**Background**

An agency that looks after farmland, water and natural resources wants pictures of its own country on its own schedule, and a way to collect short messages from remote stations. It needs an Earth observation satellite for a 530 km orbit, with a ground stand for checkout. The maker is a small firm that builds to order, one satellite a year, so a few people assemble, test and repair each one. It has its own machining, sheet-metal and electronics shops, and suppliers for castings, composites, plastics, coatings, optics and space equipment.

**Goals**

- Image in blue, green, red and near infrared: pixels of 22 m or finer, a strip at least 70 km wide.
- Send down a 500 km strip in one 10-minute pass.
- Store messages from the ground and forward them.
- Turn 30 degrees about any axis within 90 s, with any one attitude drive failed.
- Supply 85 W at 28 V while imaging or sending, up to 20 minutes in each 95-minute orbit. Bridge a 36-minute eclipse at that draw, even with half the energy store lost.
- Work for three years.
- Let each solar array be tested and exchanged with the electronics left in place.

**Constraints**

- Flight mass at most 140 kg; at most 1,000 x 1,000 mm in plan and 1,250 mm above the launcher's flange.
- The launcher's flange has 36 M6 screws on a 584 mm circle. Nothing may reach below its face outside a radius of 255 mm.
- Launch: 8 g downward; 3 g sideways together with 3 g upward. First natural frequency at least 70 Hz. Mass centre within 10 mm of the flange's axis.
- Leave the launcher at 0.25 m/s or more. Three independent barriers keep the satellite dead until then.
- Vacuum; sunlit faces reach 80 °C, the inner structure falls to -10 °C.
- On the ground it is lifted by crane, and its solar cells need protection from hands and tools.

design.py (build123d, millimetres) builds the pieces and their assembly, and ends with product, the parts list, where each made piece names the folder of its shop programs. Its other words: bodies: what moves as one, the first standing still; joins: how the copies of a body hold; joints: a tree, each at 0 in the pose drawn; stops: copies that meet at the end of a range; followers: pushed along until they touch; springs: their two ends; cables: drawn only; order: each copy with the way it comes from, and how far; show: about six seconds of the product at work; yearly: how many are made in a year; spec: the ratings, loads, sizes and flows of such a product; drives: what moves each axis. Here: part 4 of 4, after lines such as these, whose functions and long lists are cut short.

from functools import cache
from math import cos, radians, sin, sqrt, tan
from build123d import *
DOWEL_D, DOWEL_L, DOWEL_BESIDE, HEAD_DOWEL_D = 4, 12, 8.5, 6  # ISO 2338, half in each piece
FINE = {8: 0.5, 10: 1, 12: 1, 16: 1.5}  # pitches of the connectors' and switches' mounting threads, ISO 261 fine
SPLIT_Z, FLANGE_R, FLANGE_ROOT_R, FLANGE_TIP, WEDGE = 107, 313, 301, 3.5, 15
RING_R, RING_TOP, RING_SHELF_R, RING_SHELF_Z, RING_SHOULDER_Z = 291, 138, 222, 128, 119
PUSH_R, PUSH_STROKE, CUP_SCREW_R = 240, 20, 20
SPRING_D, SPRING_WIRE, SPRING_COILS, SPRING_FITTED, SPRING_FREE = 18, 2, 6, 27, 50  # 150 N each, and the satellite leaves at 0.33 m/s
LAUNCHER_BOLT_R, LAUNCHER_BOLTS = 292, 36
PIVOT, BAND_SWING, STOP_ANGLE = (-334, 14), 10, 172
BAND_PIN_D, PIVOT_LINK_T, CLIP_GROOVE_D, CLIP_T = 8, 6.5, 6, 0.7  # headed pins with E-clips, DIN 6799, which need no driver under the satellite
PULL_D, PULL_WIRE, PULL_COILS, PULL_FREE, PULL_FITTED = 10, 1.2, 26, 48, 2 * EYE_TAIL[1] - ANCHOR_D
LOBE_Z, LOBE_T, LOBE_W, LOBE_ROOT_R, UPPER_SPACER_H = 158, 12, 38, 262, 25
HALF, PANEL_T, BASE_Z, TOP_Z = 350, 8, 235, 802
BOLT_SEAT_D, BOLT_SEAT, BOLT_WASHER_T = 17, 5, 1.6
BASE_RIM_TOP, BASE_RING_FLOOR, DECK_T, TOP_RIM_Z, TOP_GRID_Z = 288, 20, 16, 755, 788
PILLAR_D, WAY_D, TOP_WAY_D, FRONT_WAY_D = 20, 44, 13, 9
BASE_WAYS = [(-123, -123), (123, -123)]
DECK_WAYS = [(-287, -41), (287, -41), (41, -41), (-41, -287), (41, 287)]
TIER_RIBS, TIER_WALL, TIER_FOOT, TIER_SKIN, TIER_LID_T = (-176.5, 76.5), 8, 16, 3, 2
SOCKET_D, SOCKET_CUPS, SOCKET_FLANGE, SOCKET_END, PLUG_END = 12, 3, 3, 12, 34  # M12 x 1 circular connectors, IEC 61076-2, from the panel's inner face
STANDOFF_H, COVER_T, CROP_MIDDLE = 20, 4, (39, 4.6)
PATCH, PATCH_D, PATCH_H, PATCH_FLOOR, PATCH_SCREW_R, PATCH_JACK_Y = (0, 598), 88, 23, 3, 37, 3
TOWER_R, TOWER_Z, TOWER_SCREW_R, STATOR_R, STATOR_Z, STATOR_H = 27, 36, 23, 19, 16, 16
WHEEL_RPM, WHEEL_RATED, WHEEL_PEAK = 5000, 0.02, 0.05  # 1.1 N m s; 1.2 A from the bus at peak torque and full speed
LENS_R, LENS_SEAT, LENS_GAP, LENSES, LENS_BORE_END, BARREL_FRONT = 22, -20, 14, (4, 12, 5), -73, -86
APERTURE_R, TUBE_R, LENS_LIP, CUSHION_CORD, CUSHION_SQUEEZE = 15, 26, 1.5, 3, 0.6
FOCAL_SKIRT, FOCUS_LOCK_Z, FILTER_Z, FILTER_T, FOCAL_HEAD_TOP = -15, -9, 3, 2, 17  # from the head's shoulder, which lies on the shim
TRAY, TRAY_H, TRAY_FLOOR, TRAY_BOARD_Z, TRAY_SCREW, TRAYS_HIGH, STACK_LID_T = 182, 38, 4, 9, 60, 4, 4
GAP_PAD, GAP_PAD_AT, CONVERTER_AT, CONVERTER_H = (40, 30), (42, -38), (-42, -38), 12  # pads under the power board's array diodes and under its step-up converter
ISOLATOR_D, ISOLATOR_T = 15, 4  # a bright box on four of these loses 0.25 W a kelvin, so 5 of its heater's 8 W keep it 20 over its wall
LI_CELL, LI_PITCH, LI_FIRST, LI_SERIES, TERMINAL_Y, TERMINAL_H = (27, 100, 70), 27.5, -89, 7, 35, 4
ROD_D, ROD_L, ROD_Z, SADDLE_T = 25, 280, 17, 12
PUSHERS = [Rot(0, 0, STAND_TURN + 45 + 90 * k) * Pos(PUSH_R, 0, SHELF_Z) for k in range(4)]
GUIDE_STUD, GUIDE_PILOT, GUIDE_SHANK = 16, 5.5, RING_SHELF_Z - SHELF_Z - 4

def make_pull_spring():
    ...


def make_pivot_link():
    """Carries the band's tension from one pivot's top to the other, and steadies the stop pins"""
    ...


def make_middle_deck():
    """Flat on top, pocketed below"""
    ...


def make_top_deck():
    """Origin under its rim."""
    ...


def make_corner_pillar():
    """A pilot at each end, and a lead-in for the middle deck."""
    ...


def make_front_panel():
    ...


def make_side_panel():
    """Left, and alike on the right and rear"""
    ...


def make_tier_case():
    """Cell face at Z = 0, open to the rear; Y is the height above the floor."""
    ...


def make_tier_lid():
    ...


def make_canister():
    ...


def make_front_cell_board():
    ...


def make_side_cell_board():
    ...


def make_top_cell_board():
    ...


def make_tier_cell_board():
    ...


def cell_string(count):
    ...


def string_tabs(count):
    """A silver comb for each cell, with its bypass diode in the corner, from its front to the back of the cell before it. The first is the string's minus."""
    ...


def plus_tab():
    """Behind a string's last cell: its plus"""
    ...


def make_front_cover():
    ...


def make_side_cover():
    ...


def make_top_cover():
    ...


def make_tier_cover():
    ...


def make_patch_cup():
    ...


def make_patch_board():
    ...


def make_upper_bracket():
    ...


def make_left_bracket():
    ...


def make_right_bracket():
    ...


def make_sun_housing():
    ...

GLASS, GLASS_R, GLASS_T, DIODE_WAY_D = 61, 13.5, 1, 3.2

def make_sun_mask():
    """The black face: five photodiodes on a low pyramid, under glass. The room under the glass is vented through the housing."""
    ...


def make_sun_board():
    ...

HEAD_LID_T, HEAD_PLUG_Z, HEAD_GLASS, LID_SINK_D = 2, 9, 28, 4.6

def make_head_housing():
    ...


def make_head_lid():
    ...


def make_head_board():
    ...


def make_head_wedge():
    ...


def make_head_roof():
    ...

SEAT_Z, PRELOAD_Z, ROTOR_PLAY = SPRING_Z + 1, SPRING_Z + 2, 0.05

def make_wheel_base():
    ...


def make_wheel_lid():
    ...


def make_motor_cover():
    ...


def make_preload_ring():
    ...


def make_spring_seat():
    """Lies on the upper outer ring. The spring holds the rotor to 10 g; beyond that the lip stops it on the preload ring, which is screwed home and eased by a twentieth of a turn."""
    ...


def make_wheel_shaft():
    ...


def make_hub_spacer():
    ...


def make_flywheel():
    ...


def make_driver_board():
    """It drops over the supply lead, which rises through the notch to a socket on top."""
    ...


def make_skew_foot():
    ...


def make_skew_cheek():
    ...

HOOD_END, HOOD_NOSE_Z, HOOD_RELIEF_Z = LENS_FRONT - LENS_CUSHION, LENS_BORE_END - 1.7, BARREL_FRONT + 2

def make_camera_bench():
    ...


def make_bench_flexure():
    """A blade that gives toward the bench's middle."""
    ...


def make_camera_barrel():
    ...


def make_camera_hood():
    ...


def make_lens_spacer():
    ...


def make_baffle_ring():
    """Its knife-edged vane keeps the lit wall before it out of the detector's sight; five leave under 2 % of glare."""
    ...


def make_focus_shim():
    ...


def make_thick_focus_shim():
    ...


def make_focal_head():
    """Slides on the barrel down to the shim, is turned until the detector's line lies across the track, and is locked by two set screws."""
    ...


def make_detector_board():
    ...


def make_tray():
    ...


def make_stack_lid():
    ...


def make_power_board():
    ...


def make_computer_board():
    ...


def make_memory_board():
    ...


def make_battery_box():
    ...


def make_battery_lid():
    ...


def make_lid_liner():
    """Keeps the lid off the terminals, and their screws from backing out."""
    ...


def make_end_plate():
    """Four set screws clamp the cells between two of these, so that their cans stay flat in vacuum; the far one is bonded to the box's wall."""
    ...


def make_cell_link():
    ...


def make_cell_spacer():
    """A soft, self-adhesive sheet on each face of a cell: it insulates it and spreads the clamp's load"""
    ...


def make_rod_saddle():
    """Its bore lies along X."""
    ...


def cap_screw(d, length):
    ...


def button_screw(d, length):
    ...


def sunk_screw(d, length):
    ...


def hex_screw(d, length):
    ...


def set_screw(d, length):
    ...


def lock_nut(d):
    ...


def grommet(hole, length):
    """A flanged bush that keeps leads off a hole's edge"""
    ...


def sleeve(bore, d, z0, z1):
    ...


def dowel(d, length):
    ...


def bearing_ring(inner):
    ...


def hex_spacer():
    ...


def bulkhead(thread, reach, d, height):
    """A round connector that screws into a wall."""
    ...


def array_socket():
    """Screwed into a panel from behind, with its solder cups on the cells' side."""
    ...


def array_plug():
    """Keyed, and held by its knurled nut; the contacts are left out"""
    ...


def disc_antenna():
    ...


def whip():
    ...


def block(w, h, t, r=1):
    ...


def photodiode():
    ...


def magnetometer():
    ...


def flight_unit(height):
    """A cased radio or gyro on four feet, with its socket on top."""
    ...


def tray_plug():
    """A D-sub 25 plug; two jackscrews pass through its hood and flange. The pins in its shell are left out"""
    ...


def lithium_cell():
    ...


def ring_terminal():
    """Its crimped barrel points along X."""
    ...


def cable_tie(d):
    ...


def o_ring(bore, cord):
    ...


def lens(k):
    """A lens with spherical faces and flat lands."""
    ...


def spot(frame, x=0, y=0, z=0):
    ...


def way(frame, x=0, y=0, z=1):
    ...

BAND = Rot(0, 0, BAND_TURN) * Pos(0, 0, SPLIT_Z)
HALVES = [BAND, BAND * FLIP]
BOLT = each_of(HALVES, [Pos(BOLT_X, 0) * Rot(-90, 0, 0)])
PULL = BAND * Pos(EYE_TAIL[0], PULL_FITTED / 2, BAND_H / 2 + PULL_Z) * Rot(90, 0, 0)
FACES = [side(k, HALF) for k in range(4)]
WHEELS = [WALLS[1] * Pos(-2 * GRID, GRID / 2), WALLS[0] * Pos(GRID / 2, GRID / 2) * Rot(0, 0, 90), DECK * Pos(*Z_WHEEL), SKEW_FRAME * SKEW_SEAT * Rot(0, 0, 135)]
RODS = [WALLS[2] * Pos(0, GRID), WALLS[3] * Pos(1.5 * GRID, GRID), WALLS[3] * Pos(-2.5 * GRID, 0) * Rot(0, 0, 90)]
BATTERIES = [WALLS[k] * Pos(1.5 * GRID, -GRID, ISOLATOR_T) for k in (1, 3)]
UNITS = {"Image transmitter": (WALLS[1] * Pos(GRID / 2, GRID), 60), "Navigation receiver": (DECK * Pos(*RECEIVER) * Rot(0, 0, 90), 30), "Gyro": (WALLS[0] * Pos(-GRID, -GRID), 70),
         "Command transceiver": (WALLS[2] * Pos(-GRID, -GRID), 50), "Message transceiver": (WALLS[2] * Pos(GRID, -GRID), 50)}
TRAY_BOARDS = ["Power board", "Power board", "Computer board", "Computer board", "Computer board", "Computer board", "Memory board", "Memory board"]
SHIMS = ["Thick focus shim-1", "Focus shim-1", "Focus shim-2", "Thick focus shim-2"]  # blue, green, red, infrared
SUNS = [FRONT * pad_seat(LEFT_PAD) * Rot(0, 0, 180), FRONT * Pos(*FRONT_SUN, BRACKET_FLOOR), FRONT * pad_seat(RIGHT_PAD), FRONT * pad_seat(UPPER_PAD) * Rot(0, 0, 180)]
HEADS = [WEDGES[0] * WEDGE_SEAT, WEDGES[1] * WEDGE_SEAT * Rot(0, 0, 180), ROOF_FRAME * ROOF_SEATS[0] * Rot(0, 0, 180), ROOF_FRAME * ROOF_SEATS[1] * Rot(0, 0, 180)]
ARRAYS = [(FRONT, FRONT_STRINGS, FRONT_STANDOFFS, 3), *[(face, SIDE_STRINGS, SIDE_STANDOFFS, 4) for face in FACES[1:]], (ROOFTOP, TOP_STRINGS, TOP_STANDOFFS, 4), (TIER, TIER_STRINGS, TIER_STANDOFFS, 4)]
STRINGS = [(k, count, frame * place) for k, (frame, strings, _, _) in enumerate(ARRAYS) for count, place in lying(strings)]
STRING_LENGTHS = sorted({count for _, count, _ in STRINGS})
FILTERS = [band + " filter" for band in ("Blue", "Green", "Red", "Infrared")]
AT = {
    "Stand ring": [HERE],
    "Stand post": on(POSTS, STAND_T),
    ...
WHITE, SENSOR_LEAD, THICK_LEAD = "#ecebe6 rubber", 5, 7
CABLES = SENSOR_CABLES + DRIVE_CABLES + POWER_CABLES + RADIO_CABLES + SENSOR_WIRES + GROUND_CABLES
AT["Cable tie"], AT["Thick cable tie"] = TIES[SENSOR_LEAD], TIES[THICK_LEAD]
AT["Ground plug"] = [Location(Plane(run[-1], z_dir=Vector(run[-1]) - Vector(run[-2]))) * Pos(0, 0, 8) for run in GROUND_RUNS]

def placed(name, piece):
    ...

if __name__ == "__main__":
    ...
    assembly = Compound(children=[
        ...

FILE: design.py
        *placed("Foot screw", cap_screw(5, 35)),  # Foot screw
        *placed("Corner pillar", make_corner_pillar()),  # Corner pillar
        *placed("Lower pillar screw", cap_screw(6, 50)),  # Lower pillar screw
        *placed("Middle deck", make_middle_deck()),  # Middle deck
        *placed("Deck screw", cap_screw(5, 20)),  # Deck screw
        *placed("Top deck", make_top_deck()),  # Top deck
        *placed("Upper pillar screw", cap_screw(6, 50)),  # Upper pillar screw
        *placed("Front panel", make_front_panel()),  # Front panel
        *placed("Side panel", make_side_panel()),  # Side panel
        *placed("Panel washer", sleeve(6.4, 12, 0, BOLT_WASHER_T)),  # Panel washer
        *placed("Panel screw", button_screw(6, 16)),  # Panel screw
        *placed("Rim screw", cap_screw(5, 22)),  # Rim screw
        *placed("Head dowel", dowel(HEAD_DOWEL_D, DOWEL_L)),  # Head dowel
        *placed("Tier case", make_tier_case()),  # Tier case
        *placed("Tier screw", cap_screw(5, 30)),  # Tier screw
        *placed("Magnetometer", magnetometer()),  # Magnetometer
        *placed("Magnetometer screw", cap_screw(3, 10)),  # Magnetometer screw
        *placed("Tier lid", make_tier_lid()),  # Tier lid
        *placed("Tier lid screw", button_screw(4, 8)),  # Tier lid screw
        *placed("Whip antenna", whip()),  # Whip antenna
        *placed("Canister", make_canister()),  # Canister
        *placed("Canister screw", cap_screw(4, 8)),  # Canister screw
        *placed("Arming plug", bulkhead(12, 8, 18, 20)),  # Arming plug
        *placed("Front cell board", make_front_cell_board()),  # Front cell board
        *placed("Side cell board", make_side_cell_board()),  # Side cell board
        *placed("Top cell board", make_top_cell_board()),  # Top cell board
        *placed("Tier cell board", make_tier_cell_board()),  # Tier cell board
        *placed("Tabs of 1", string_tabs(1)),  # Tabs of 1
        *placed("Cells of 1", cell_string(1)),  # Cells of 1
        *placed("Tabs of 2", string_tabs(2)),  # Tabs of 2
        *placed("Cells of 2", cell_string(2)),  # Cells of 2
        *placed("Tabs of 3", string_tabs(3)),  # Tabs of 3
        *placed("Cells of 3", cell_string(3)),  # Cells of 3
        *placed("Tabs of 4", string_tabs(4)),  # Tabs of 4
        *placed("Cells of 4", cell_string(4)),  # Cells of 4
        *placed("Tabs of 5", string_tabs(5)),  # Tabs of 5
        *placed("Cells of 5", cell_string(5)),  # Cells of 5
        *placed("Tabs of 8", string_tabs(8)),  # Tabs of 8
        *placed("Cells of 8", cell_string(8)),  # Cells of 8
        *placed("Tabs of 9", string_tabs(9)),  # Tabs of 9
        *placed("Cells of 9", cell_string(9)),  # Cells of 9
        *placed("Tabs of 10", string_tabs(10)),  # Tabs of 10
        *placed("Cells of 10", cell_string(10)),  # Cells of 10
        *placed("Tabs of 11", string_tabs(11)),  # Tabs of 11
        *placed("Cells of 11", cell_string(11)),  # Cells of 11
        *placed("End tab", plus_tab()),  # End tab
        *placed("Hex spacer", hex_spacer()),  # Hex spacer
        *placed("Front cover", make_front_cover()),  # Front cover
        *placed("Side cover", make_side_cover()),  # Side cover
        *placed("Top cover", make_top_cover()),  # Top cover
        *placed("Tier cover", make_tier_cover()),  # Tier cover
        *placed("Cover screw", hex_screw(6, 12)),  # Cover screw
        *placed("Patch cup", make_patch_cup()),  # Patch cup
        *placed("Patch board", make_patch_board()),  # Patch board
        *placed("Patch screw", button_screw(3, 30)),  # Patch screw
        *placed("Disc antenna", disc_antenna()),  # Disc antenna
        *placed("Upper bracket", make_upper_bracket()),  # Upper bracket
        *placed("Left bracket", make_left_bracket()),  # Left bracket
        *placed("Right bracket", make_right_bracket()),  # Right bracket
        *placed("Bracket screw", button_screw(4, 12)),  # Bracket screw
        *placed("Sun housing", make_sun_housing()),  # Sun housing
        *placed("Sun board", make_sun_board()),  # Sun board
        *placed("Sun board screw", cap_screw(3, 8)),  # Sun board screw
        *placed("Sun mask", make_sun_mask()),  # Sun mask
        *placed("Mask screw", cap_screw(2.5, 20)),  # Mask screw
        *placed("Photodiode", photodiode()),  # Photodiode
        *placed("Sun glass", block(GLASS - 0.4, GLASS - 0.4, GLASS_T, GLASS_R)),  # Sun glass
        *placed("Sun plug", bulkhead(8, 6, 10, 9)),  # Sun plug
        *placed("Sun screw", cap_screw(3, 8)),  # Sun screw
        *placed("Head wedge", make_head_wedge()),  # Head wedge
        *placed("Wedge screw", cap_screw(4, 12)),  # Wedge screw
        *placed("Head roof", make_head_roof()),  # Head roof
        *placed("Roof screw", cap_screw(4, 30)),  # Roof screw
        *placed("Head housing", make_head_housing()),  # Head housing
        *placed("Head board", make_head_board()),  # Head board
        *placed("Head board screw", cap_screw(3, 8)),  # Head board screw
        *placed("Head glass", block(HEAD_GLASS, HEAD_GLASS, GLASS_T, 3)),  # Head glass
        *placed("Head lid", make_head_lid()),  # Head lid
        *placed("Head lid screw", sunk_screw(2, 6)),  # Head lid screw
        *placed("Head plug", bulkhead(8, 6, 10, 9)),  # Head plug
        *placed("Head screw", cap_screw(3, 8)),  # Head screw
        *placed("Wheel base", make_wheel_base()),  # Wheel base
        *placed("Wheel stator", sleeve(22, 2 * STATOR_R - 0.05, STATOR_Z, STATOR_Z + STATOR_H)),  # Wheel stator
        *placed("Wheel rotor", sleeve(10.05, 21, STATOR_Z + 1, STATOR_Z + STATOR_H - 1)),  # Wheel rotor
        *placed("Wheel shaft", make_wheel_shaft()),  # Wheel shaft
        *placed("Bearing inner ring", bearing_ring(True)),  # Bearing inner ring
        *placed("Bearing outer ring", bearing_ring(False)),  # Bearing outer ring
        *placed("Motor cover", make_motor_cover()),  # Motor cover
        *placed("Tower screw", cap_screw(3, 10)),  # Tower screw
        *placed("Spring seat", make_spring_seat()),  # Spring seat
        *placed("Wave spring", sleeve(15, 18.6, SEAT_Z, PRELOAD_Z)),  # Wave spring
        *placed("Preload ring", make_preload_ring()),  # Preload ring
        *placed("Hub spacer", make_hub_spacer()),  # Hub spacer
        *placed("Flywheel", make_flywheel()),  # Flywheel
        *placed("Hub pin", dowel(2, 16)),  # Hub pin
        *placed("Hub nut", lock_nut(6)),  # Hub nut
        *placed("Driver board", make_driver_board()),  # Driver board
        *placed("Driver screw", cap_screw(3, 8)),  # Driver screw
        *placed("Wheel lid", make_wheel_lid()),  # Wheel lid
        *placed("Lid seal", o_ring(131.5, 1.5)),  # Lid seal
        *placed("Lid screw", cap_screw(3, 8)),  # Lid screw
        *placed("Wheel plug", bulkhead(10, 10, 14, 12)),  # Wheel plug
        *placed("Purge plug", button_screw(5, 8)),  # Purge plug
        *placed("Wheel screw", cap_screw(5, 14)),  # Wheel screw
        *placed("Skew foot", make_skew_foot()),  # Skew foot
        *placed("Skew cheek", make_skew_cheek()),  # Skew cheek
        *placed("Cheek screw", sunk_screw(5, 16)),  # Cheek screw
        *placed("Skew foot screw", cap_screw(5, 20)),  # Skew foot screw
        *placed("Bench flexure", make_bench_flexure()),  # Bench flexure
        *placed("Camera bench", make_camera_bench()),  # Camera bench
        *placed("Bench dowel", dowel(DOWEL_D, DOWEL_L)),  # Bench dowel
        *placed("Bench screw", cap_screw(5, 20)),  # Bench screw
        *placed("Camera barrel", make_camera_barrel()),  # Camera barrel
        *placed("Rear lens", lens(0)),  # Rear lens
        *placed("Middle lens", lens(1)),  # Middle lens
        *placed("Front lens", lens(2)),  # Front lens
        *placed("Lens spacer", make_lens_spacer()),  # Lens spacer
        *placed("Lens cushion", o_ring(2 * (LENS_R - CUSHION_CORD), CUSHION_CORD)),  # Lens cushion
        *placed("Camera hood", make_camera_hood()),  # Camera hood
        *placed("Barrel screw", cap_screw(4, 20)),  # Barrel screw
        *placed("Focal head", make_focal_head()),  # Focal head
        *placed("Detector board", make_detector_board()),  # Detector board
        *placed("Detector screw", cap_screw(3, 8)),  # Detector screw
        *placed("Tray", make_tray()),  # Tray
        *placed("Power board", make_power_board()),  # Power board
        *placed("Computer board", make_computer_board()),  # Computer board
        *placed("Memory board", make_memory_board()),  # Memory board
        *placed("Tray screw", cap_screw(3, 8)),  # Tray screw
        *placed("Gap pad", block(*GAP_PAD, TRAY_BOARD_Z - TRAY_FLOOR)),  # Gap pad
        *placed("Bus converter", block(*GAP_PAD, CONVERTER_H)),  # Bus converter
        *placed("Tray plug", tray_plug()),  # Tray plug
        *placed("Plug screw", cap_screw(3, 30)),  # Plug screw
        *placed("Stack lid", make_stack_lid()),  # Stack lid
        *placed("Tie bolt", cap_screw(5, 170)),  # Tie bolt
        *placed("Battery box", make_battery_box()),  # Battery box
        *placed("Lithium cell", lithium_cell()),  # Lithium cell
        *placed("Cell link", make_cell_link()),  # Cell link
        *placed("Battery guard", block(10, 60, 50)),  # Battery guard
        *placed("Battery heater", block(180, 60, 0.5)),  # Battery heater
        *placed("Battery plug", bulkhead(16, 6, 22, 16)),  # Battery plug
        *placed("Battery lid", make_battery_lid()),  # Battery lid
        *placed("Battery lid screw", cap_screw(3, 8)),  # Battery lid screw
        *placed("Battery isolator", sleeve(5.3, ISOLATOR_D, 0, ISOLATOR_T)),  # Battery isolator
        *placed("Battery screw", cap_screw(5, 20)),  # Battery screw
        *placed("Torque rod", sleeve(0, ROD_D, -ROD_L / 2, ROD_L / 2)),  # Torque rod
        *placed("Rod saddle", make_rod_saddle()),  # Rod saddle
        *placed("Saddle screw", cap_screw(5, 16)),  # Saddle screw
        *placed("Image transmitter", flight_unit(UNITS["Image transmitter"][1])),  # Image transmitter
        *placed("Navigation receiver", flight_unit(UNITS["Navigation receiver"][1])),  # Navigation receiver
        *placed("Gyro", flight_unit(UNITS["Gyro"][1])),  # Gyro
        *placed("Command transceiver", flight_unit(UNITS["Command transceiver"][1])),  # Command transceiver
        *placed("Message transceiver", flight_unit(UNITS["Message transceiver"][1])),  # Message transceiver
        *placed("Unit screw", cap_screw(5, 14)),  # Unit screw
        *placed("Deck grommet", grommet(WAY_D, 4)),  # Deck grommet
        *placed("Top grommet", grommet(TOP_WAY_D, 3)),  # Top grommet
        *placed("Patch grommet", grommet(TOP_WAY_D, PANEL_T + PATCH_FLOOR)),  # Patch grommet
        *placed("Array socket", array_socket()),  # Array socket
        *placed("Array plug", array_plug()),  # Array plug
        *placed("Pull spring", make_pull_spring()),  # Pull spring
        *placed("Pivot link", make_pivot_link()),  # Pivot link
        *placed("Focus shim", make_focus_shim()),  # Focus shim
        *placed("Thick focus shim", make_thick_focus_shim()),  # Thick focus shim
        *placed("Baffle ring", make_baffle_ring()),  # Baffle ring
        *placed("Cell spacer", make_cell_spacer()),  # Cell spacer
        *placed("End plate", make_end_plate()),  # End plate
        *placed("Stack screw", set_screw(5, 20)),  # Stack screw
        *placed("Lid liner", make_lid_liner()),  # Lid liner
        *placed("Focus screw", set_screw(4, 6)),  # Focus screw
        *placed("Blue filter", sleeve(0, 2 * LENS_R, 0, FILTER_T)),  # Blue filter
        *placed("Green filter", sleeve(0, 2 * LENS_R, 0, FILTER_T)),  # Green filter
        *placed("Red filter", sleeve(0, 2 * LENS_R, 0, FILTER_T)),  # Red filter
        *placed("Infrared filter", sleeve(0, 2 * LENS_R, 0, FILTER_T)),  # Infrared filter
        *placed("Terminal screw", button_screw(4, 6)),  # Terminal screw
        *placed("Ring terminal", ring_terminal()),  # Ring terminal
        *placed("Diode sleeve", sleeve(1.6, DIODE_WAY_D - 0.05, -2.9, 0)),  # Diode sleeve
        *placed("Centre sleeve", sleeve(1.6, DIODE_WAY_D - 0.05, -5.4, 0)),  # Centre sleeve
        *placed("Ground plug", bulkhead(7, 8, 12, 22)),  # Ground plug
        *placed("Cable tie", cable_tie(SENSOR_LEAD)),  # Cable tie
        *placed("Thick cable tie", cable_tie(THICK_LEAD)),  # Thick cable tie
    ])


# ---------------------------------------------------------------- the product


def copies(name, k=0, of=1):
    """The names of a piece's copies, or the k-th of that many equal shares of them."""
    count = len(AT[name]) // of
    return [f"{name}-{i + 1}" for i in range(k * count, (k + 1) * count)]


def place_of(copy):
    name, _, number = copy.rpartition("-")
    return AT[name][int(number) - 1]


def put(what, k=0, of=1, own=(0, 0, 1), travel=60):
    """Steps that bring copies in along one of their own directions."""
    steps = {}
    for copy in copies(what, k, of) if isinstance(what, str) else what:
        steps.setdefault(tuple(way(place_of(copy), *own)), []).append(copy)
    return [{"put": names, "from": list(direction), "travel": travel} for direction, names in steps.items()]


def dropped(name, lift):
    """Comes in under the satellite from behind the band, and drops into its place."""
    return [{"put": copies(name), "path": [[0, 0, lift], way(BAND, -200, 0, 0)]}]


def built(name, steps, direction, travel):
    return [{"group": name, "steps": steps}, {"put": ["@" + name], "from": direction, "travel": travel}]


def pairs(first, second, how):
    """Joins each copy of the first to the copy of the second that it belongs to."""
    a, b = copies(first), copies(second)
    return [[copy, b[i * len(b) // len(a)], how] for i, copy in enumerate(a)]


UP, DOWN, BACK = [0, 0, 1], [0, 0, -1], (0, 0, -1)
CELL_BOARDS = ["Front cell board-1", *copies("Side cell board"), "Top cell board-1", "Tier cell board-1"]
CARRIERS = ["Front panel-1", *copies("Side panel"), "Top deck-1", "Tier case-1"]
WALL_NAMES = ["Cross wall-1", "Long wall-1", "Cross wall-2", "Long wall-2"]
STRING_NAMES = [(k, f"of {count}-{sum(c == count for _, c, _ in STRINGS[: i + 1])}") for i, (k, count, _) in enumerate(STRINGS)]
BOARD_NAMES = [f"{name}-{TRAY_BOARDS[: i + 1].count(name)}" for i, name in enumerate(TRAY_BOARDS)]


def array_steps(k):
    strings = [name for j, name in STRING_NAMES if j == k]
    ends = [tab for tab, (j, _) in zip(copies("End tab"), STRING_NAMES) if j == k]
    return [*put([CELL_BOARDS[k]]), *put(["Tabs " + name for name in strings] + ends), *put(["Cells " + name for name in strings]), *put("Array socket", k, len(ARRAYS), travel=20)]


def plug_in(k):
    return put("Array plug", k, len(ARRAYS), travel=20)


def band_steps(k):
    return built(f"band half {k + 1}", [*put("Band strap", k, 2), *put("Band jaw", k, 2, (-1, 0, 0)), *put("Jaw washer", k, 2), *put("Jaw screw", k, 2),
                                        *put("Band lug", k, 2), *put("Band eye", k, 2), *put("End screw", k, 2), *put("Spring anchor", k, 2)], way(HALVES[k], 0, 1, 0), 400)


def wheel_steps(k):
    step = lambda name, **how: put(name, k, 4, **how)
    bearing = lambda j, end: {"put": [f"Bearing inner ring-{2 * k + j}", f"Bearing outer ring-{2 * k + j}"], "from": way(WHEELS[k], z=end), "travel": 70}
    lid = built(f"wheel lid {k + 1}", [*step("Wheel lid"), *step("Lid seal", own=BACK)], way(WHEELS[k]), 70)
    rotor = built(f"rotor {k + 1}", [*step("Wheel shaft"), *step("Wheel rotor"), bearing(1, -1), bearing(2, 1)], way(WHEELS[k]), 70)
    return built(f"wheel {k + 1}", [
        *step("Wheel base"), *step("Wheel plug"), *step("Wheel stator"), *step("Driver board"), *step("Driver screw"), *rotor, *step("Motor cover"), *step("Tower screw"),
        *step("Spring seat"), *step("Wave spring"), *step("Preload ring"), *step("Hub spacer"), *step("Flywheel"), *step("Hub nut"), *step("Hub pin", travel=90), *lid, *step("Lid screw"), *step("Purge plug")],
        way(WHEELS[k]) if k < 2 else UP, 250) + step("Wheel screw")

def camera_steps(k):
    step = lambda name, **how: put(name, k, 4, **how)
    front = dict(own=BACK, travel=90)
    spacers = [put([copy], **front) for copy in copies("Lens spacer", k, 4)]
    baffles = [ring for copy in copies("Baffle ring", k, 4) for ring in put([copy], travel=130)]
    focal = built(f"focal plane {k + 1}", [*step("Focal head"), *put(FILTERS[k]), *step("Detector board", own=BACK), *step("Detector screw")], UP, 60)
    return built(f"camera {k + 1}", [*step("Camera barrel"), *step("Rear lens", **front), *spacers[0], *step("Middle lens", **front), *spacers[1], *step("Front lens", **front),
                                     *step("Lens cushion", **front), *step("Camera hood", **front), *baffles, *put([SHIMS[k]]), *focal, *step("Focus screw")], UP, 260)


def sun_steps(k):
    step = lambda name, **how: put(name, k, 4, **how)
    face = built(f"sun face {k + 1}", [*step("Sun mask"), *step("Diode sleeve"), *step("Centre sleeve"), *step("Photodiode"), *step("Sun glass")], way(SUNS[k]), 60)
    return built(f"sun sensor {k + 1}", [*step("Sun housing"), *step("Sun plug"), *step("Sun board"), *step("Sun board screw"), *face, *step("Mask screw")], way(SUNS[k]), 100) + step("Sun screw")


def head_steps(k):
    step = lambda name, **how: put(name, k, 4, **how)
    lid = built(f"head lid {k + 1}", [*step("Head lid"), *step("Head glass")], way(HEADS[k]), 60)
    return built(f"head {k + 1}", [*step("Head housing"), *step("Head plug"), *step("Head board"), *step("Head board screw"), *lid, *step("Head lid screw")], way(HEADS[k]), 100) + step("Head screw")


def patch_steps(k):
    return [step for name in ("Patch grommet", "Patch cup", "Patch board", "Patch screw") for step in put(name, k, 2)]


def cell_stack(k):
    """A battery's layers, from the fixed end plate to the one under the set screws."""
    (fixed, pressed), (first, *sheets) = copies("End plate", k, 2), copies("Cell spacer", k, 2)
    return [fixed, first, *[layer for pair in zip(copies("Lithium cell", k, 2), sheets) for layer in pair], pressed]


def battery_steps(k):
    """Cells, sheets and end plates are stacked on the bench and lowered as one; the set screws then press the stack, and only then are the links fitted."""
    step = lambda name, **how: put(name, k, 2, travel=100, **how)
    lid = built(f"battery lid {k + 1}", [*step("Battery lid"), *step("Lid liner")], way(BATTERIES[k]), 60)
    stack = [{"group": f"cell stack {k + 1}", "steps": [{"put": [copy], "from": way(BATTERIES[k], 1, 0, 0), "travel": 30} for copy in cell_stack(k)]},
             {"put": [f"@cell stack {k + 1}"], "path": [way(BATTERIES[k], 3, 0, 0), way(BATTERIES[k], z=100)]}]
    return built(f"battery {k + 1}", [*step("Battery box"), *step("Battery isolator"), *stack, *step("Stack screw"), *step("Battery guard"),
                                      *step("Battery plug"), *step("Cell link"), *step("Ring terminal"), *step("Terminal screw"), *step("Battery heater"), *lid, *step("Battery lid screw")],
                 way(BATTERIES[k]), 250) + step("Battery screw")


def rod_steps(k):
    saddles = [step for copy, end in zip(copies("Rod saddle", k, 3), (-1, 1)) for step in put([copy], own=(end, 0, 0))]
    return built(f"torquer {k + 1}", [*put("Torque rod", k, 3), *saddles], way(RODS[k]), 250) + put("Saddle screw", k, 3)


def unit_steps(k):
    return put(list(UNITS)[k]) + put("Unit screw", k, len(UNITS))


def wall_steps(k):
    """Each wall takes its equipment on the bench."""
    fitted = (wheel_steps(1) + unit_steps(2), put(copies("Deck grommet")[-1:]) + wheel_steps(0) + battery_steps(0) + unit_steps(0),
              rod_steps(0) + unit_steps(3) + unit_steps(4), battery_steps(1) + rod_steps(1) + rod_steps(2))[k]
    return built(f"wall {k + 1}", put([WALL_NAMES[k]]) + put("Wall dowel", k, 4, BACK) + fitted, UP, 320)


def tray_steps(k):
    """The board is lowered behind its place and pushed forward into the window."""
    converter, soldered = copies("Bus converter")[k : k + 1], f"power board {k + 1}"  # a power board gets its converter on the bench
    bench = [{"group": soldered, "steps": [*put([BOARD_NAMES[k]]), *put(converter)]}] if converter else []
    board = {"put": ["@" + soldered if converter else BOARD_NAMES[k]], "path": [[0, 4.5, 0], [0, 0, 60]]}
    return built(f"tray {k + 1}", [*put("Tray", k, 8), *put(copies("Gap pad")[2 * k : 2 * k + 2]), *bench, board, *put("Tray screw", k, 8), *put("Tray plug", k, 8), *put("Plug screw", k, 8)], UP, 250)


def panel_steps(k):
    """A panel is plugged in on its lead's service loop, 150 off the body. The front panel goes on first, while a driver reaches behind it."""
    rim_screws = [{"put": [copy], "path": [[0, 40, 0], [0, 0, -25], [-2 * HALF, 0, 0]]} for copy in copies("Rim screw")]
    fitted = {0: patch_steps(0) + put("Head dowel"), 3: put("Disc antenna")}.get(k, [])
    return built(f"panel {k + 1}", [*put([CARRIERS[k]]), *array_steps(k), *fitted, *plug_in(k)], way(FACES[k]), 60) + (rim_screws if k == 0 else [])


def steps_of(function, count):
    return [step for k in range(count) for step in function(k)]


BAND_HALF = ["Band strap", "Band jaw", "Jaw washer", "Jaw screw", "Band lug", "Band eye", "End screw", "Band washer", "Band nut", "Spring anchor"]
SATELLITE_STEPS = [
    *put("Adapter"), *put("Lower spacer", own=BACK), *put("Stud", travel=100), *put("Upper spacer"), *put("Stud nut"),
    *put("Base plate"), *put(copies("Deck grommet")[:2], travel=20), *put("Adapter screw"), *put("Base dowel"), *patch_steps(1),
    *put("Bench flexure"), *put("Bench dowel"), *steps_of(wall_steps, 4), *put("Foot screw"), *put("Corner pillar"), *put("Lower pillar screw", travel=80),
    *built("satellite ring", [*put("Separation ring"), *put("Separation switch"), *put("Umbilical plug"), *put("Umbilical screw")], DOWN, 60), *put("Ring nut"),
    *built("cameras", [*put("Camera bench"), *steps_of(camera_steps, 4), *put("Barrel screw", travel=130)], UP, 350), *put("Bench screw"),
    *put("Middle deck", travel=230), *put("Deck screw"), *put(copies("Deck grommet")[2:-1]), *wheel_steps(2), *unit_steps(1),
    *built("skew bracket", [*put("Skew foot"), *put("Skew cheek"), *put("Cheek screw")], UP, 220), *put("Skew foot screw"), *wheel_steps(3),
    *steps_of(tray_steps, 8), *put("Stack lid"), *put("Tie bolt", travel=180),
    *built("top", [*put("Top deck"), *put("Top grommet"), *array_steps(4), *put("Canister"), *put("Canister screw"), *put("Arming plug")], UP, 100), *put("Upper pillar screw"),
    {"put": copies("Array plug", 4, len(ARRAYS)), "path": [[0, 0, TOP_RIM_Z - TOP_Z], [-100, 0, 0]]},  # through the open left side, under the rim
    *built("tier", [*put("Tier case"), *put("Magnetometer"), *put("Magnetometer screw"), *put("Whip antenna"), *array_steps(5)], UP, 60),
    *put("Tier screw", travel=270), *put("Tier lid", own=BACK), *put("Tier lid screw"),
    *steps_of(panel_steps, 4), *put("Panel washer"), *put("Panel screw"), *plug_in(5),
    *put("Upper bracket", travel=100), *put("Left bracket", travel=100), *put("Right bracket", travel=100), *put("Bracket screw"), *steps_of(sun_steps, 4),
    *put("Head wedge"), *put("Wedge screw"), *put("Head roof"), *put("Roof screw"), *steps_of(head_steps, 4),
]
ORDER = [
    {"put": copies("Ground plug"), "from": UP, "travel": 30},
    *built("stand", [*put("Stand ring"), *put("Stand post"), *put("Stand screw"), *put("Levelling screw"), *put("Levelling washer"), *put("Levelling nut")], UP, 100),
    *built("launcher side", [*put("Launcher ring"), *put("Catcher", own=BACK), *put("Catcher screw"), *put("Push spring"), *put("Plunger"), *put("Spring cup"), *put("Cup screw"),
                             *put("Umbilical socket"), *put("Socket screw"), *put("Guide pin"), *put("Guide washer"), *put("Guide nut")], UP, 100), *put("Post screw"),
    # The satellite is hoisted on whole, and its 1220 N seat it against the plungers' 610 N; only then does the band go on
    *built("satellite", SATELLITE_STEPS, UP, 100),
    *band_steps(0), {"put": ["Bolt cartridge-1", "Bolt stub-1"], "from": way(BOLT[1]), "travel": 90}, *band_steps(1),
    *dropped("Pivot link", 20), *put("Pivot pin", travel=40), *put("Stop pin", travel=40), *put("Pin clip", own=(-1, 0, 0)), *put("Band washer"), *put("Band nut"), *dropped("Pull spring", 20),
    *put("Hex spacer"), *put("Tier cover"), *put("Top cover"), *put("Front cover"), *put(["Side cover-1"], own=BACK), *put(["Side cover-2", "Side cover-3"]), *put("Cover screw"),
    {"put": copies("Cable tie") + copies("Thick cable tie"), "in_place": "tied"},
]

WHEEL_NAMES = ["wheel x", "wheel y", "wheel z", "spare wheel"]
ROTATING = ["Wheel shaft", "Wheel rotor", "Bearing inner ring", "Hub spacer", "Flywheel", "Hub pin", "Hub nut"]
GROUND = ["Stand ring", "Stand post", "Stand screw", "Levelling screw", "Levelling washer", "Levelling nut", "Launcher ring", "Post screw", "Push spring", "Spring cup", "Cup screw",
          "Umbilical socket", "Socket screw", "Guide pin", "Guide washer", "Guide nut", "Catcher", "Catcher screw", "Stop pin", "Pivot pin", "Pin clip", "Pivot link", "Ground plug"]
BODIES = {
    "stand": [c for name in GROUND for c in copies(name)],
    "right band": ["Bolt cartridge-1", "Pull spring-1", *[c for name in BAND_HALF for c in copies(name, 0, 2)]],
    "left band": ["Bolt stub-1", *[c for name in BAND_HALF for c in copies(name, 1, 2)]],
    **{f"plunger {k + 1}": copies("Plunger", k, 4) for k in range(4)},
    **{wheel: [c for name in ROTATING for c in copies(name, k, 4)] for k, wheel in enumerate(WHEEL_NAMES)},
}
BODIES["satellite"] = [c for name in AT for c in copies(name) if not any(c in body for body in BODIES.values())]

LIFT = 150
OPENED = {"right band": BAND_SWING, "left band": BAND_SWING}
JOINTS = [
    *[{"name": name, "type": "hinge", "on": "stand", "moves": name, "at": spot(half, *PIVOT), "axis": way(half), "range": [0, BAND_SWING], "holds_by": ["Bolt cartridge-1", "Bolt stub-1"]}
      for name, half in zip(("right band", "left band"), HALVES)],
    # Once off the plungers the satellite flies free, and its wheels turn it about all three axes
    {"name": "separation", "type": "turn-slide", "on": "stand", "moves": "satellite", "at": [0, 0, SPLIT_Z], "axis": UP, "range": {"slide": [0, LIFT], "turn": [0, 360]}, "comes_out": True,
     "after": {**OPENED, "separation.slide": LIFT}, "holds_by": ["Band jaw-1", "Separation ring-1"]},
    *[{"name": f"plunger {k + 1}", "type": "slide", "on": "stand", "moves": f"plunger {k + 1}", "at": spot(cup), "axis": UP, "range": [0, PUSH_STROKE], "after": {**OPENED, "separation.slide": LIFT}} for k, cup in enumerate(PUSHERS)],
    *[{"name": name, "type": "hinge", "on": "satellite", "moves": name, "at": spot(frame, z=STATOR_Z), "axis": way(frame)} for name, frame in zip(WHEEL_NAMES, WHEELS)],
]

AL, HARD_AL, SHEET_AL, STAINLESS = "aluminium 6061-T6", "aluminium 7075-T6", "aluminium 5052-H32", "stainless steel 304"
GOLD, AMBER, RED, BLACK, GREY = (colour + " anodised" for colour in ("#cdbd8c", "#d9a012", "#b0141e", "#1c1c1e", "#b4b0a0"))
RED_PAINT, BLUE = "#b0141e paint", "#2b69ad plastic"


def made(name, material, finish=None, **more):
    return {name: {"folder": name.lower().replace(" ", "_"), "material": material, "finish": finish or material, **more}}


def thread(d, pitch, z0, z1, male=True):
    return {"male": male, "d": d, "pitch": pitch, "from": [0, 0, z0], "to": [0, 0, z1]}


def fine(d, z0, z1, male=True):
    return thread(d, FINE[d], z0, z1, male)


def unit(name, what, grams, finish, material=AL, **more):
    return {name: {"bought": what, "grams": grams, "finish": finish, "material": material, **more}}


def standard(size, *names, finish="stainless steel"):
    return {name: {"bought": size, "finish": finish} for name in names}


TERMINAL_THREADS = [{"male": False, "d": 4, "pitch": 0.7, "from": [0, y, LI_CELL[2] + TERMINAL_H], "to": [0, y, LI_CELL[2] + TERMINAL_H - 8]} for y in (-TERMINAL_Y, TERMINAL_Y)]
# The band's screws are of class 10.9. Screws, nuts without an insert, hoods and preload rings are locked with epoxy, and the straps, the adapter's ports and the edges inside the body are deburred by hand
PIECES = {
    **made("Stand ring", "mild steel S235", RED_PAINT),
    **made("Stand post", "mild steel S235", RED_PAINT),
    **made("Launcher ring", HARD_AL, GOLD),
    **made("Push spring", "spring steel"),
    **made("Plunger", "phosphor bronze"),
    **made("Spring cup", AL, GOLD),
    **made("Catcher", HARD_AL, GOLD),
    **made("Band strap", "stainless spring steel 301", "stainless steel"),
    **made("Band jaw", HARD_AL, "#8f8a78 paint"),
    **made("Band lug", HARD_AL),
    **made("Band eye", HARD_AL),
    **made("Separation ring", HARD_AL, GOLD),
    **made("Lower spacer", AL, RED, threads=[thread(8, 1.25, LOBE_Z - RING_TOP, 0, False)]),
    **made("Adapter", HARD_AL, GOLD),
    **made("Upper spacer", AL, RED),
    **made("Base plate", HARD_AL, GREY),
    **made("Long wall", AL, GOLD),
    **made("Cross wall", AL, GOLD),
    **made("Corner pillar", AL),
    **made("Middle deck", AL, GOLD),
    **made("Top deck", AL, GOLD),
    **made("Front panel", AL, AMBER),
    **made("Side panel", AL, AMBER),
    **made("Tier case", AL, AMBER),
    **made("Tier lid", SHEET_AL, AMBER),
    **made("Canister", AL),
    **made("Front cell board", "FR4", BLUE),
    **made("Side cell board", "FR4", BLUE),
    **made("Top cell board", "FR4", BLUE),
    **made("Tier cell board", "FR4", BLUE),
    **made("Front cover", "acrylic", "clear"),
    **made("Side cover", "acrylic", "clear"),
    **made("Top cover", "acrylic", "clear"),
    **made("Tier cover", "acrylic", "clear"),
    **made("Patch cup", AL),
    **made("Patch board", "FR4", "#e8b018 plastic"),
    **made("Upper bracket", AL, GOLD),
    **made("Left bracket", AL, GOLD),
    **made("Right bracket", AL, GOLD),
    **made("Sun housing", AL, GOLD),
    **made("Sun board", "FR4", "green plastic"),
    **made("Sun mask", AL, BLACK),
    **made("Head wedge", AL, GOLD),
    **made("Head roof", AL, GOLD),
    **made("Head housing", AL, GOLD),
    **made("Head lid", SHEET_AL, GOLD),
    **made("Wheel base", AL, BLACK),
    **made("Wheel shaft", "stainless steel 303"),
    **made("Motor cover", AL, threads=[thread(22, 1, 49, 43.5, False)]),
    **made("Preload ring", "brass C360", threads=[thread(22, 1, 44, 49)]),
    **made("Hub spacer", "stainless steel 303"),
    **made("Flywheel", "stainless steel 303"),
    **made("Driver board", "FR4", "green plastic"),
    **made("Wheel lid", AL, BLACK),
    **made("Skew foot", AL, GOLD),
    **made("Skew cheek", AL, GOLD),
    **made("Bench flexure", "titanium grade 2"),
    **made("Camera bench", AL, BLACK),
    **made("Camera barrel", AL, BLACK, threads=[thread(48, 1, BARREL_FRONT, LENS_BORE_END - 1.5, False)]),
    **made("Lens spacer", AL, BLACK),
    **made("Camera hood", AL, BLACK, threads=[thread(48, 1, HOOD_RELIEF_Z, HOOD_NOSE_Z)]),
    **made("Focal head", AL, BLACK),
    **made("Detector board", "FR4", "green plastic"),
    **made("Tray", AL, BLACK),
    **made("Power board", "FR4", "green plastic"),
    **made("Computer board", "FR4", "green plastic"),
    **made("Memory board", "FR4", "green plastic"),
    **made("Stack lid", SHEET_AL, BLACK),
    **made("Battery box", AL, GOLD),
    **made("Cell link", "copper"),
    **made("Battery lid", SHEET_AL, GOLD),
    **made("Rod saddle", AL, GOLD),
    **made("Pull spring", "spring steel"),
    **made("Pivot link", HARD_AL, GOLD),
    **made("Focus shim", STAINLESS),
    **made("Cell spacer", "silicone", WHITE),
    **made("Guide pin", "stainless steel 303", threads=[thread(8, 1.25, -GUIDE_STUD, -GUIDE_PILOT - 2)]),
    **made("Spring seat", "stainless steel 303"),
    **made("End plate", SHEET_AL, BLACK),
    **made("Lid liner", "silicone", WHITE),
    **made("Head board", "FR4", "green plastic"),
    **made("Thick focus shim", STAINLESS),
    **made("Baffle ring", AL, "#0c0c0c paint"),
    **unit("Umbilical socket", "keyed umbilical socket, 19 pins, that floats 0.5 in its flange", 30, "nickel"),
    **unit("Stop pin", "low-headed pin 8 x 32 with a groove for an E-clip, hardened", 14, "nickel", "alloy steel 42CrMo4"),
    **unit("Pivot pin", "low-headed pin 8 x 32 with a groove for an E-clip, hardened", 14, "nickel", "alloy steel 42CrMo4"),
    **{"Pin clip": {"bought": f"DIN6799 {CLIP_GROOVE_D}", "finish": "stainless steel", "flexible": True}},
    **unit("Bolt cartridge", "separation bolt M8, 28 V initiator", 28, "stainless steel", STAINLESS, threads=[thread(8, 1.25, 34, 58)]),
    **unit("Bolt stub", "separation bolt M8, 28 V initiator", 30, "stainless steel", STAINLESS, threads=[thread(8, 1.25, 28, 62)]),
    **unit("Band washer", "spherical washer with its seat, DIN 6319 C and D, 8.4", 7, "stainless steel", STAINLESS),
    **unit("Jaw washer", "large washer ISO 7093 M5", 1.5, "stainless steel", STAINLESS),
    **unit("Spring anchor", "post for a tension spring, M4, 7 across flats", 3, "stainless steel", STAINLESS, threads=[thread(4, 0.7, 0, -10)]),
    **unit("Separation switch", "sealed plunger switch, 2 poles, 28 V 5 A, M12 x 1", 35, "stainless steel", STAINLESS, threads=[fine(12, 0, -20)]),
    **unit("Umbilical plug", "keyed umbilical plug, 19 pins, with flange", 25, "nickel"),
    **unit("Magnetometer", "three-axis fluxgate magnetometer 28 V 0.5 W", 90, GOLD),
    **unit("Whip antenna", "whip antenna, 50 ohm, M12 x 1 base", 45, "stainless steel", STAINLESS, threads=[fine(12, 0, -TIER_FOOT)]),
    **unit("Arming plug", "arming socket with shorting plug, 2 poles, 28 V 10 A, M12 x 1", 25, RED, threads=[fine(12, 0, -8)]),
    **unit("Hex spacer", "hex spacer 13 x 20, M4 stud, M6 thread", 20, "#d8c49a paint", "brass C360", threads=[thread(4, 0.7, 0, -7), thread(6, 1, STANDOFF_H, STANDOFF_H - 12, False)]),
    **unit("Disc antenna", "active navigation antenna 5 V, M12 x 1 bulkhead", 120, "#f0b41e plastic", threads=[fine(12, 0, -14)]),
    **unit("Photodiode", "silicon photodiode in a ceramic case", 0.5, "#d6e0d2 plastic", "glass", inside="black plastic"),
    **unit("Sun glass", "cover glass 1 mm", 9, "clear", "glass"),
    **unit("Sun plug", "circular plug, 6 pins, M8 x 0.5", 5, "nickel", threads=[fine(8, 0, -6)]),
    **unit("Head glass", "neutral density glass 28 x 28 x 1, passes a quarter", 2, "#17171a plastic", "glass"),
    **unit("Head plug", "circular plug, 6 pins, M8 x 0.5", 5, "nickel", threads=[fine(8, 0, -6)]),
    **unit("Wheel stator", "frameless brushless motor 38 x 16, 8 poles, 28 V 20 W, with Hall sensors and thermistor", 70, "copper", "electrical steel M270-35A"),
    **unit("Wheel rotor", "frameless brushless motor 38 x 16, 8 poles, 28 V 20 W, with Hall sensors and thermistor", 28, "nickel", STAINLESS),
    **unit("Wave spring", "nested bearing preload wave spring 19 x 15, 1.8 free, 80 N", 0.5, "stainless steel", "stainless spring steel 301"),
    **unit("Hub pin", "spring pin ISO 8752 2 x 16", 0.3, "stainless steel", "stainless spring steel 301"),
    **{"Lid seal": {"bought": "ORING 131.5x1.5", "material": "rubber FKM"}},
    **unit("Wheel plug", "sealed circular socket with an O-ring in its flange, 8 pins, M10 x 1", 10, "nickel", threads=[fine(10, 0, -10)]),
    **unit("Purge plug", "sealing screw M5 x 8 with an O-ring under its head", 2, "stainless steel", STAINLESS, threads=[thread(5, 0.8, 0, -8)]),
    **unit("Rear lens", "lens 44, flint SF5, rear of a 188 mm triplet", 35, "clear", "glass"),
    **unit("Middle lens", "lens 44, dense flint SF11, middle of a 188 mm triplet", 60, "clear", "glass"),
    **unit("Front lens", "lens 44, crown SK16, front of a 188 mm triplet", 38, "clear", "glass"),
    **{"Lens cushion": {"bought": "ORING 38x3", "material": "rubber FKM"}},
    **unit("Tray plug", "D-sub 25 plug with flange and hood, 7.5 A a pin", 35, "nickel"),
    **unit("Gap pad", "self-adhesive silicone thermal gap pad 40 x 30, 5.5 thick when free, 3 W/m K", 18, "#7d8790 rubber", "silicone"),
    **unit("Bus converter", "potted step-up converter 40 x 30 x 12, 20 to 29 V in, 28 V 120 W out, 93 %", 45, BLACK),
    **unit("Tie bolt", "long socket cap screw M5 x 170", 27, "stainless steel", STAINLESS, threads=[thread(5, 0.8, -148, -170)]),
    **unit("Lithium cell", "prismatic lithium-ion cell 3.6 V 10 Ah, sleeved, with M4 terminals", 380, "#c8ccd0 paint", threads=TERMINAL_THREADS),
    **unit("Battery guard", "BMS protection board for 7 lithium cells, with balancing and thermistor, bars charging under 0 C, 10 A", 50, "green plastic", "FR4"),
    **unit("Battery heater", "polyimide heater 28 V 8 W with thermostat and thermal fuse", 10, "#d9a012 plastic", "silicone"),
    **unit("Battery isolator", "glass-epoxy insulating washer 5.3 x 15 x 4", 1.2, "#b9c08a plastic", "FR4"),
    **unit("Battery plug", "circular socket, 7 pins, 10 A, M16 x 1.5", 20, "nickel", threads=[fine(16, 0, -6)]),
    **unit("Torque rod", "magnetic torque rod 15 A m2 with its driver, 28 V 2 W", 750, "copper", "copper"),
    **unit("Image transmitter", "S-band transmitter 8 Mbit/s with two switched antenna outputs, 28 V 20 W", 900, BLACK),
    **unit("Navigation receiver", "navigation receiver 28 V 2 W", 350, GOLD),
    **unit("Gyro", "three-axis fibre gyro 28 V 5 W", 800, GOLD),
    **unit("Command transceiver", "UHF command transceiver 28 V 10 W", 650, BLACK),
    **unit("Message transceiver", "UHF message transceiver 28 V 10 W", 650, BLACK),
    **unit("Deck grommet", "silicone grommet for a hole of 44", 2, WHITE, "silicone"),
    **unit("Top grommet", "silicone grommet for a hole of 13", 0.5, WHITE, "silicone"),
    **unit("Patch grommet", "silicone grommet for a hole of 13", 1, WHITE, "silicone"),
    **unit("Array socket", "keyed circular bulkhead socket with solder cups, 4 pins, 4 A each, M12 x 1", 10, "nickel", threads=[fine(SOCKET_D, 0, -PANEL_T), fine(SOCKET_D, SOCKET_FLANGE, SOCKET_END)]),
    **unit("Array plug", "keyed circular cable plug, 4 pins, 4 A each, M12 x 1", 14, "nickel", threads=[fine(SOCKET_D, SOCKET_FLANGE + 1, SOCKET_END, False)]),
    **unit("Blue filter", "band-pass filter 44 x 2, 460 to 510 nm", 8, "clear", "glass"),
    **unit("Green filter", "band-pass filter 44 x 2, 530 to 580 nm", 8, "clear", "glass"),
    **unit("Red filter", "band-pass filter 44 x 2, 630 to 690 nm", 8, "clear", "glass"),
    **unit("Infrared filter", "band-pass filter 44 x 2, 780 to 860 nm", 8, "clear", "glass"),
    **unit("Ring terminal", "crimp ring terminal M4, 1.5 mm2", 0.8, "nickel", "copper"),
    **unit("Diode sleeve", "silicone grommet sleeve 3.2 x 1.6", 0.1, WHITE, "silicone"),
    **unit("Centre sleeve", "silicone grommet sleeve 3.2 x 1.6, 5.4 long", 0.1, WHITE, "silicone"),
    **unit("Ground plug", "circular cable plug, 5 pins, to the checkout rack", 12, "nickel"),
    **unit("Cable tie", "cable tie 4.8 x 100", 0.2, "#3fa7ad plastic", "PA6"),
    **unit("Thick cable tie", "cable tie 4.8 x 100", 0.2, "#3fa7ad plastic", "PA6"),
    **{f"Cells of {n}": {"bought": f"string of {n} triple-junction solar cells 80 x 40 under glass, 2.4 V 0.5 A each", "grams": 3.6 * n, "finish": "#0c0a14 plastic", "material": "glass"} for n in STRING_LENGTHS},
    **{f"Tabs of {n}": {"bought": f"{n} separate silver interconnects with bypass diodes", "grams": 0.3 * n, "finish": "#e4e4e0 paint", "material": "copper"} for n in STRING_LENGTHS},
    **unit("End tab", "silver end tab 42 x 8 for a string of solar cells", 0.6, "#e4e4e0 paint", "copper"),
    **standard("BEARING 698", "Bearing inner ring", "Bearing outer ring"),
    **standard("ISO2338 4x12", "Base dowel", "Wall dowel", "Bench dowel"),
    **standard("ISO2338 6x12", "Head dowel"),
    **standard("ISO4017 M6x12", "Cover screw"),
    **standard("ISO4026 M4x6", "Focus screw"),
    **standard("ISO4026 M5x20", "Stack screw"),
    **standard("ISO4026 M8x25", "Levelling screw"),
    **standard("ISO4032 M8", "Levelling nut", "Stud nut", "Ring nut", "Guide nut"),
    **standard("ISO4762 M2.5x20", "Mask screw"),
    **standard("ISO4762 M3x8", "Sun screw", "Head screw", "Driver screw", "Lid screw", "Detector screw", "Tray screw", "Battery lid screw", "Socket screw", "Head board screw", "Sun board screw"),
    **standard("ISO4762 M3x10", "Magnetometer screw", "Tower screw", "Umbilical screw"),
    **standard("ISO4762 M3x30", "Plug screw"),
    **standard("ISO4762 M4x8", "Canister screw"),
    **standard("ISO4762 M4x10", "Cup screw"),
    **standard("ISO4762 M4x12", "Wedge screw"),
    **standard("ISO4762 M4x20", "Barrel screw"),
    **standard("ISO4762 M4x30", "Roof screw"),
    **standard("ISO4762 M5x14", "Wheel screw", "Unit screw"),
    **standard("ISO4762 M5x16", "Saddle screw"),
    **standard("ISO4762 M5x20", "Deck screw", "Skew foot screw", "Bench screw", "Battery screw"),
    **standard("ISO4762 M5x22", "Rim screw"),
    **standard("ISO4762 M5x30", "Tier screw"),
    **standard("ISO4762 M5x35", "Foot screw"),
    **standard("ISO4762 M6x35", "Adapter screw"),
    **standard("ISO4762 M6x50", "Lower pillar screw", "Upper pillar screw"),
    **standard("ISO4762 M8x20", "Post screw"),
    **standard("ISO7089 M6", "Panel washer"),
    **standard("ISO7089 M8", "Levelling washer", "Guide washer"),
    **standard("ISO7380 M3x30", "Patch screw"),
    **standard("ISO7380 M4x6", "Terminal screw"),
    **standard("ISO7380 M4x8", "Tier lid screw"),
    **standard("ISO7380 M4x12", "Bracket screw"),
    **standard("ISO7380 M5x10", "Jaw screw", finish="blackened steel"),
    **standard("ISO7380 M6x8", "End screw", finish="blackened steel"),
    **standard("ISO7380 M6x16", "Panel screw"),
    **standard("ISO7040 M6", "Hub nut"),
    **standard("ISO7040 M8", "Band nut"),
    **standard("ISO10642 M2x6", "Head lid screw"),
    **standard("ISO10642 M5x12", "Catcher screw"),
    **standard("ISO10642 M5x16", "Cheek screw"),
    **standard("ISO10642 M8x25", "Stand screw"),
    **standard("ROD M8x95", "Stud"),
}

product = {
    "name": "Earth observation satellite",
    "yearly": 1,
    "pieces": PIECES,
    "bodies": BODIES,
    "joins": [
        *[[board, carrier, "glue"] for board, carrier in zip(CELL_BOARDS, CARRIERS)],
        # Cells come with their tabs welded on, and are bonded to the board with silicone
        *[join for k, name in STRING_NAMES for join in (["Tabs " + name, CELL_BOARDS[k], "solder"], ["Cells " + name, "Tabs " + name, "glue"])],
        *[[tab, CELL_BOARDS[k], "solder"] for tab, (k, _) in zip(copies("End tab"), STRING_NAMES)],
        *pairs("Photodiode", "Sun mask", "glue"), *pairs("Sun glass", "Sun mask", "glue"),
        *pairs("Wheel stator", "Wheel base", "glue"), *pairs("Wheel rotor", "Wheel shaft", "glue"), *pairs("Bearing inner ring", "Wheel shaft", "press"), *pairs("Hub pin", "Flywheel", "press"),
        *pairs("Top grommet", "Top deck", "glue"), ["Patch grommet-1", "Front panel-1", "glue"], ["Patch grommet-2", "Base plate-1", "glue"],
        *[[bush, wall, "glue"] for bush, wall in zip(copies("Deck grommet"), ["Base plate-1"] * len(BASE_WAYS) + ["Middle deck-1"] * len(DECK_WAYS) + ["Long wall-1"])],
        *[[clip, pin, "snap"] for clip, pin in zip(copies("Pin clip"), copies("Pivot pin") + copies("Stop pin"))],
        *pairs("Base dowel", "Base plate", "press"), *pairs("Bench dowel", "Bench flexure", "press"), *pairs("Head dowel", "Front panel", "press"),
        *[[pin, wall, "press"] for k, wall in enumerate(WALL_NAMES) for pin in copies("Wall dowel", k, 4)],
        *[[a, b, "glue"] for k in range(2) for a, b in zip(cell_stack(k), cell_stack(k)[1:])],
        *pairs("Lid liner", "Battery lid", "glue"), *[[plate, box, "glue"] for plate, box in zip(copies("End plate")[::2], copies("Battery box"))],
        *pairs("Battery isolator", "Battery box", "glue"), *pairs("Battery guard", "Battery box", "glue"), *pairs("Battery heater", "Battery box", "glue"), *pairs("Rod saddle", "Torque rod", "glue"),
        *[[pad, f"Tray-{k // 2 + 1}", "glue"] for k, pad in enumerate(copies("Gap pad"))], *pairs("Bus converter", "Power board", "solder"), *pairs("Head glass", "Head lid", "glue"), *pairs("Diode sleeve", "Sun mask", "glue"), *pairs("Centre sleeve", "Sun mask", "glue"),
        *[[name + "-1", head, "glue"] for name, head in zip(FILTERS, copies("Focal head"))], *pairs("Baffle ring", "Camera barrel", "glue"),
    ],
    "joints": JOINTS,
    "stops": [*[{"joint": name, "at": BAND_SWING, "between": [f"Band strap-{k + 1}", f"Stop pin-{k + 1}"]} for k, name in enumerate(("right band", "left band"))],
              *[{"joint": f"plunger {k}", "at": PUSH_STROKE, "between": [f"Plunger-{k}", f"Spring cup-{k}"]} for k in range(1, 5)]],
    "followers": [{"joint": f"plunger {k}", "between": [f"Plunger-{k}", "Separation ring-1"], "toward": 1} for k in range(1, 5)],
    "springs": [*[{"copy": f"Push spring-{k + 1}", "from": ["stand", spot(cup)], "to": [f"plunger {k + 1}", spot(cup, z=SPRING_FITTED)]} for k, cup in enumerate(PUSHERS)],
                {"copy": "Pull spring-1", "from": ["right band", spot(PULL)], "to": ["left band", spot(PULL, z=PULL_FITTED)]}],
    "drives": [{"joint": name, "by": [f"Wheel stator-{k + 1}", f"Wheel rotor-{k + 1}"], "rated": WHEEL_RATED, "peak": WHEEL_PEAK, "speed": 6 * WHEEL_RPM, "brake": False} for k, name in enumerate(WHEEL_NAMES)],
    "cables": CABLES,
    "order": ORDER,
    "show": [
        {"move": OPENED, "seconds": 1},
        {"move": {"separation.slide": LIFT}, "seconds": 1.5},
        {"move": {"separation.turn": 180, "wheel x": 1440, "wheel y": 1440, "wheel z": -2880, "spare wheel": -1440}, "seconds": 3.5},
    ],
    "spec": {
        "grams": 113000 + 26000,
        "mates": [["Launcher ring-1", f"PCD {2 * LAUNCHER_BOLT_R}"]],
        "volts": 28,
        "watts": 85,  # while it images or sends; the cells give the bus 70 with the Sun square on the front, up to 130 on three faces, and 55 over an orbit
        "hot": {heater: 20 for heater in copies("Battery heater")},
        "loads": [{"on": "Base plate-1", "newtons": 9000, "way": DOWN}],  # 8 g at launch
    },
}
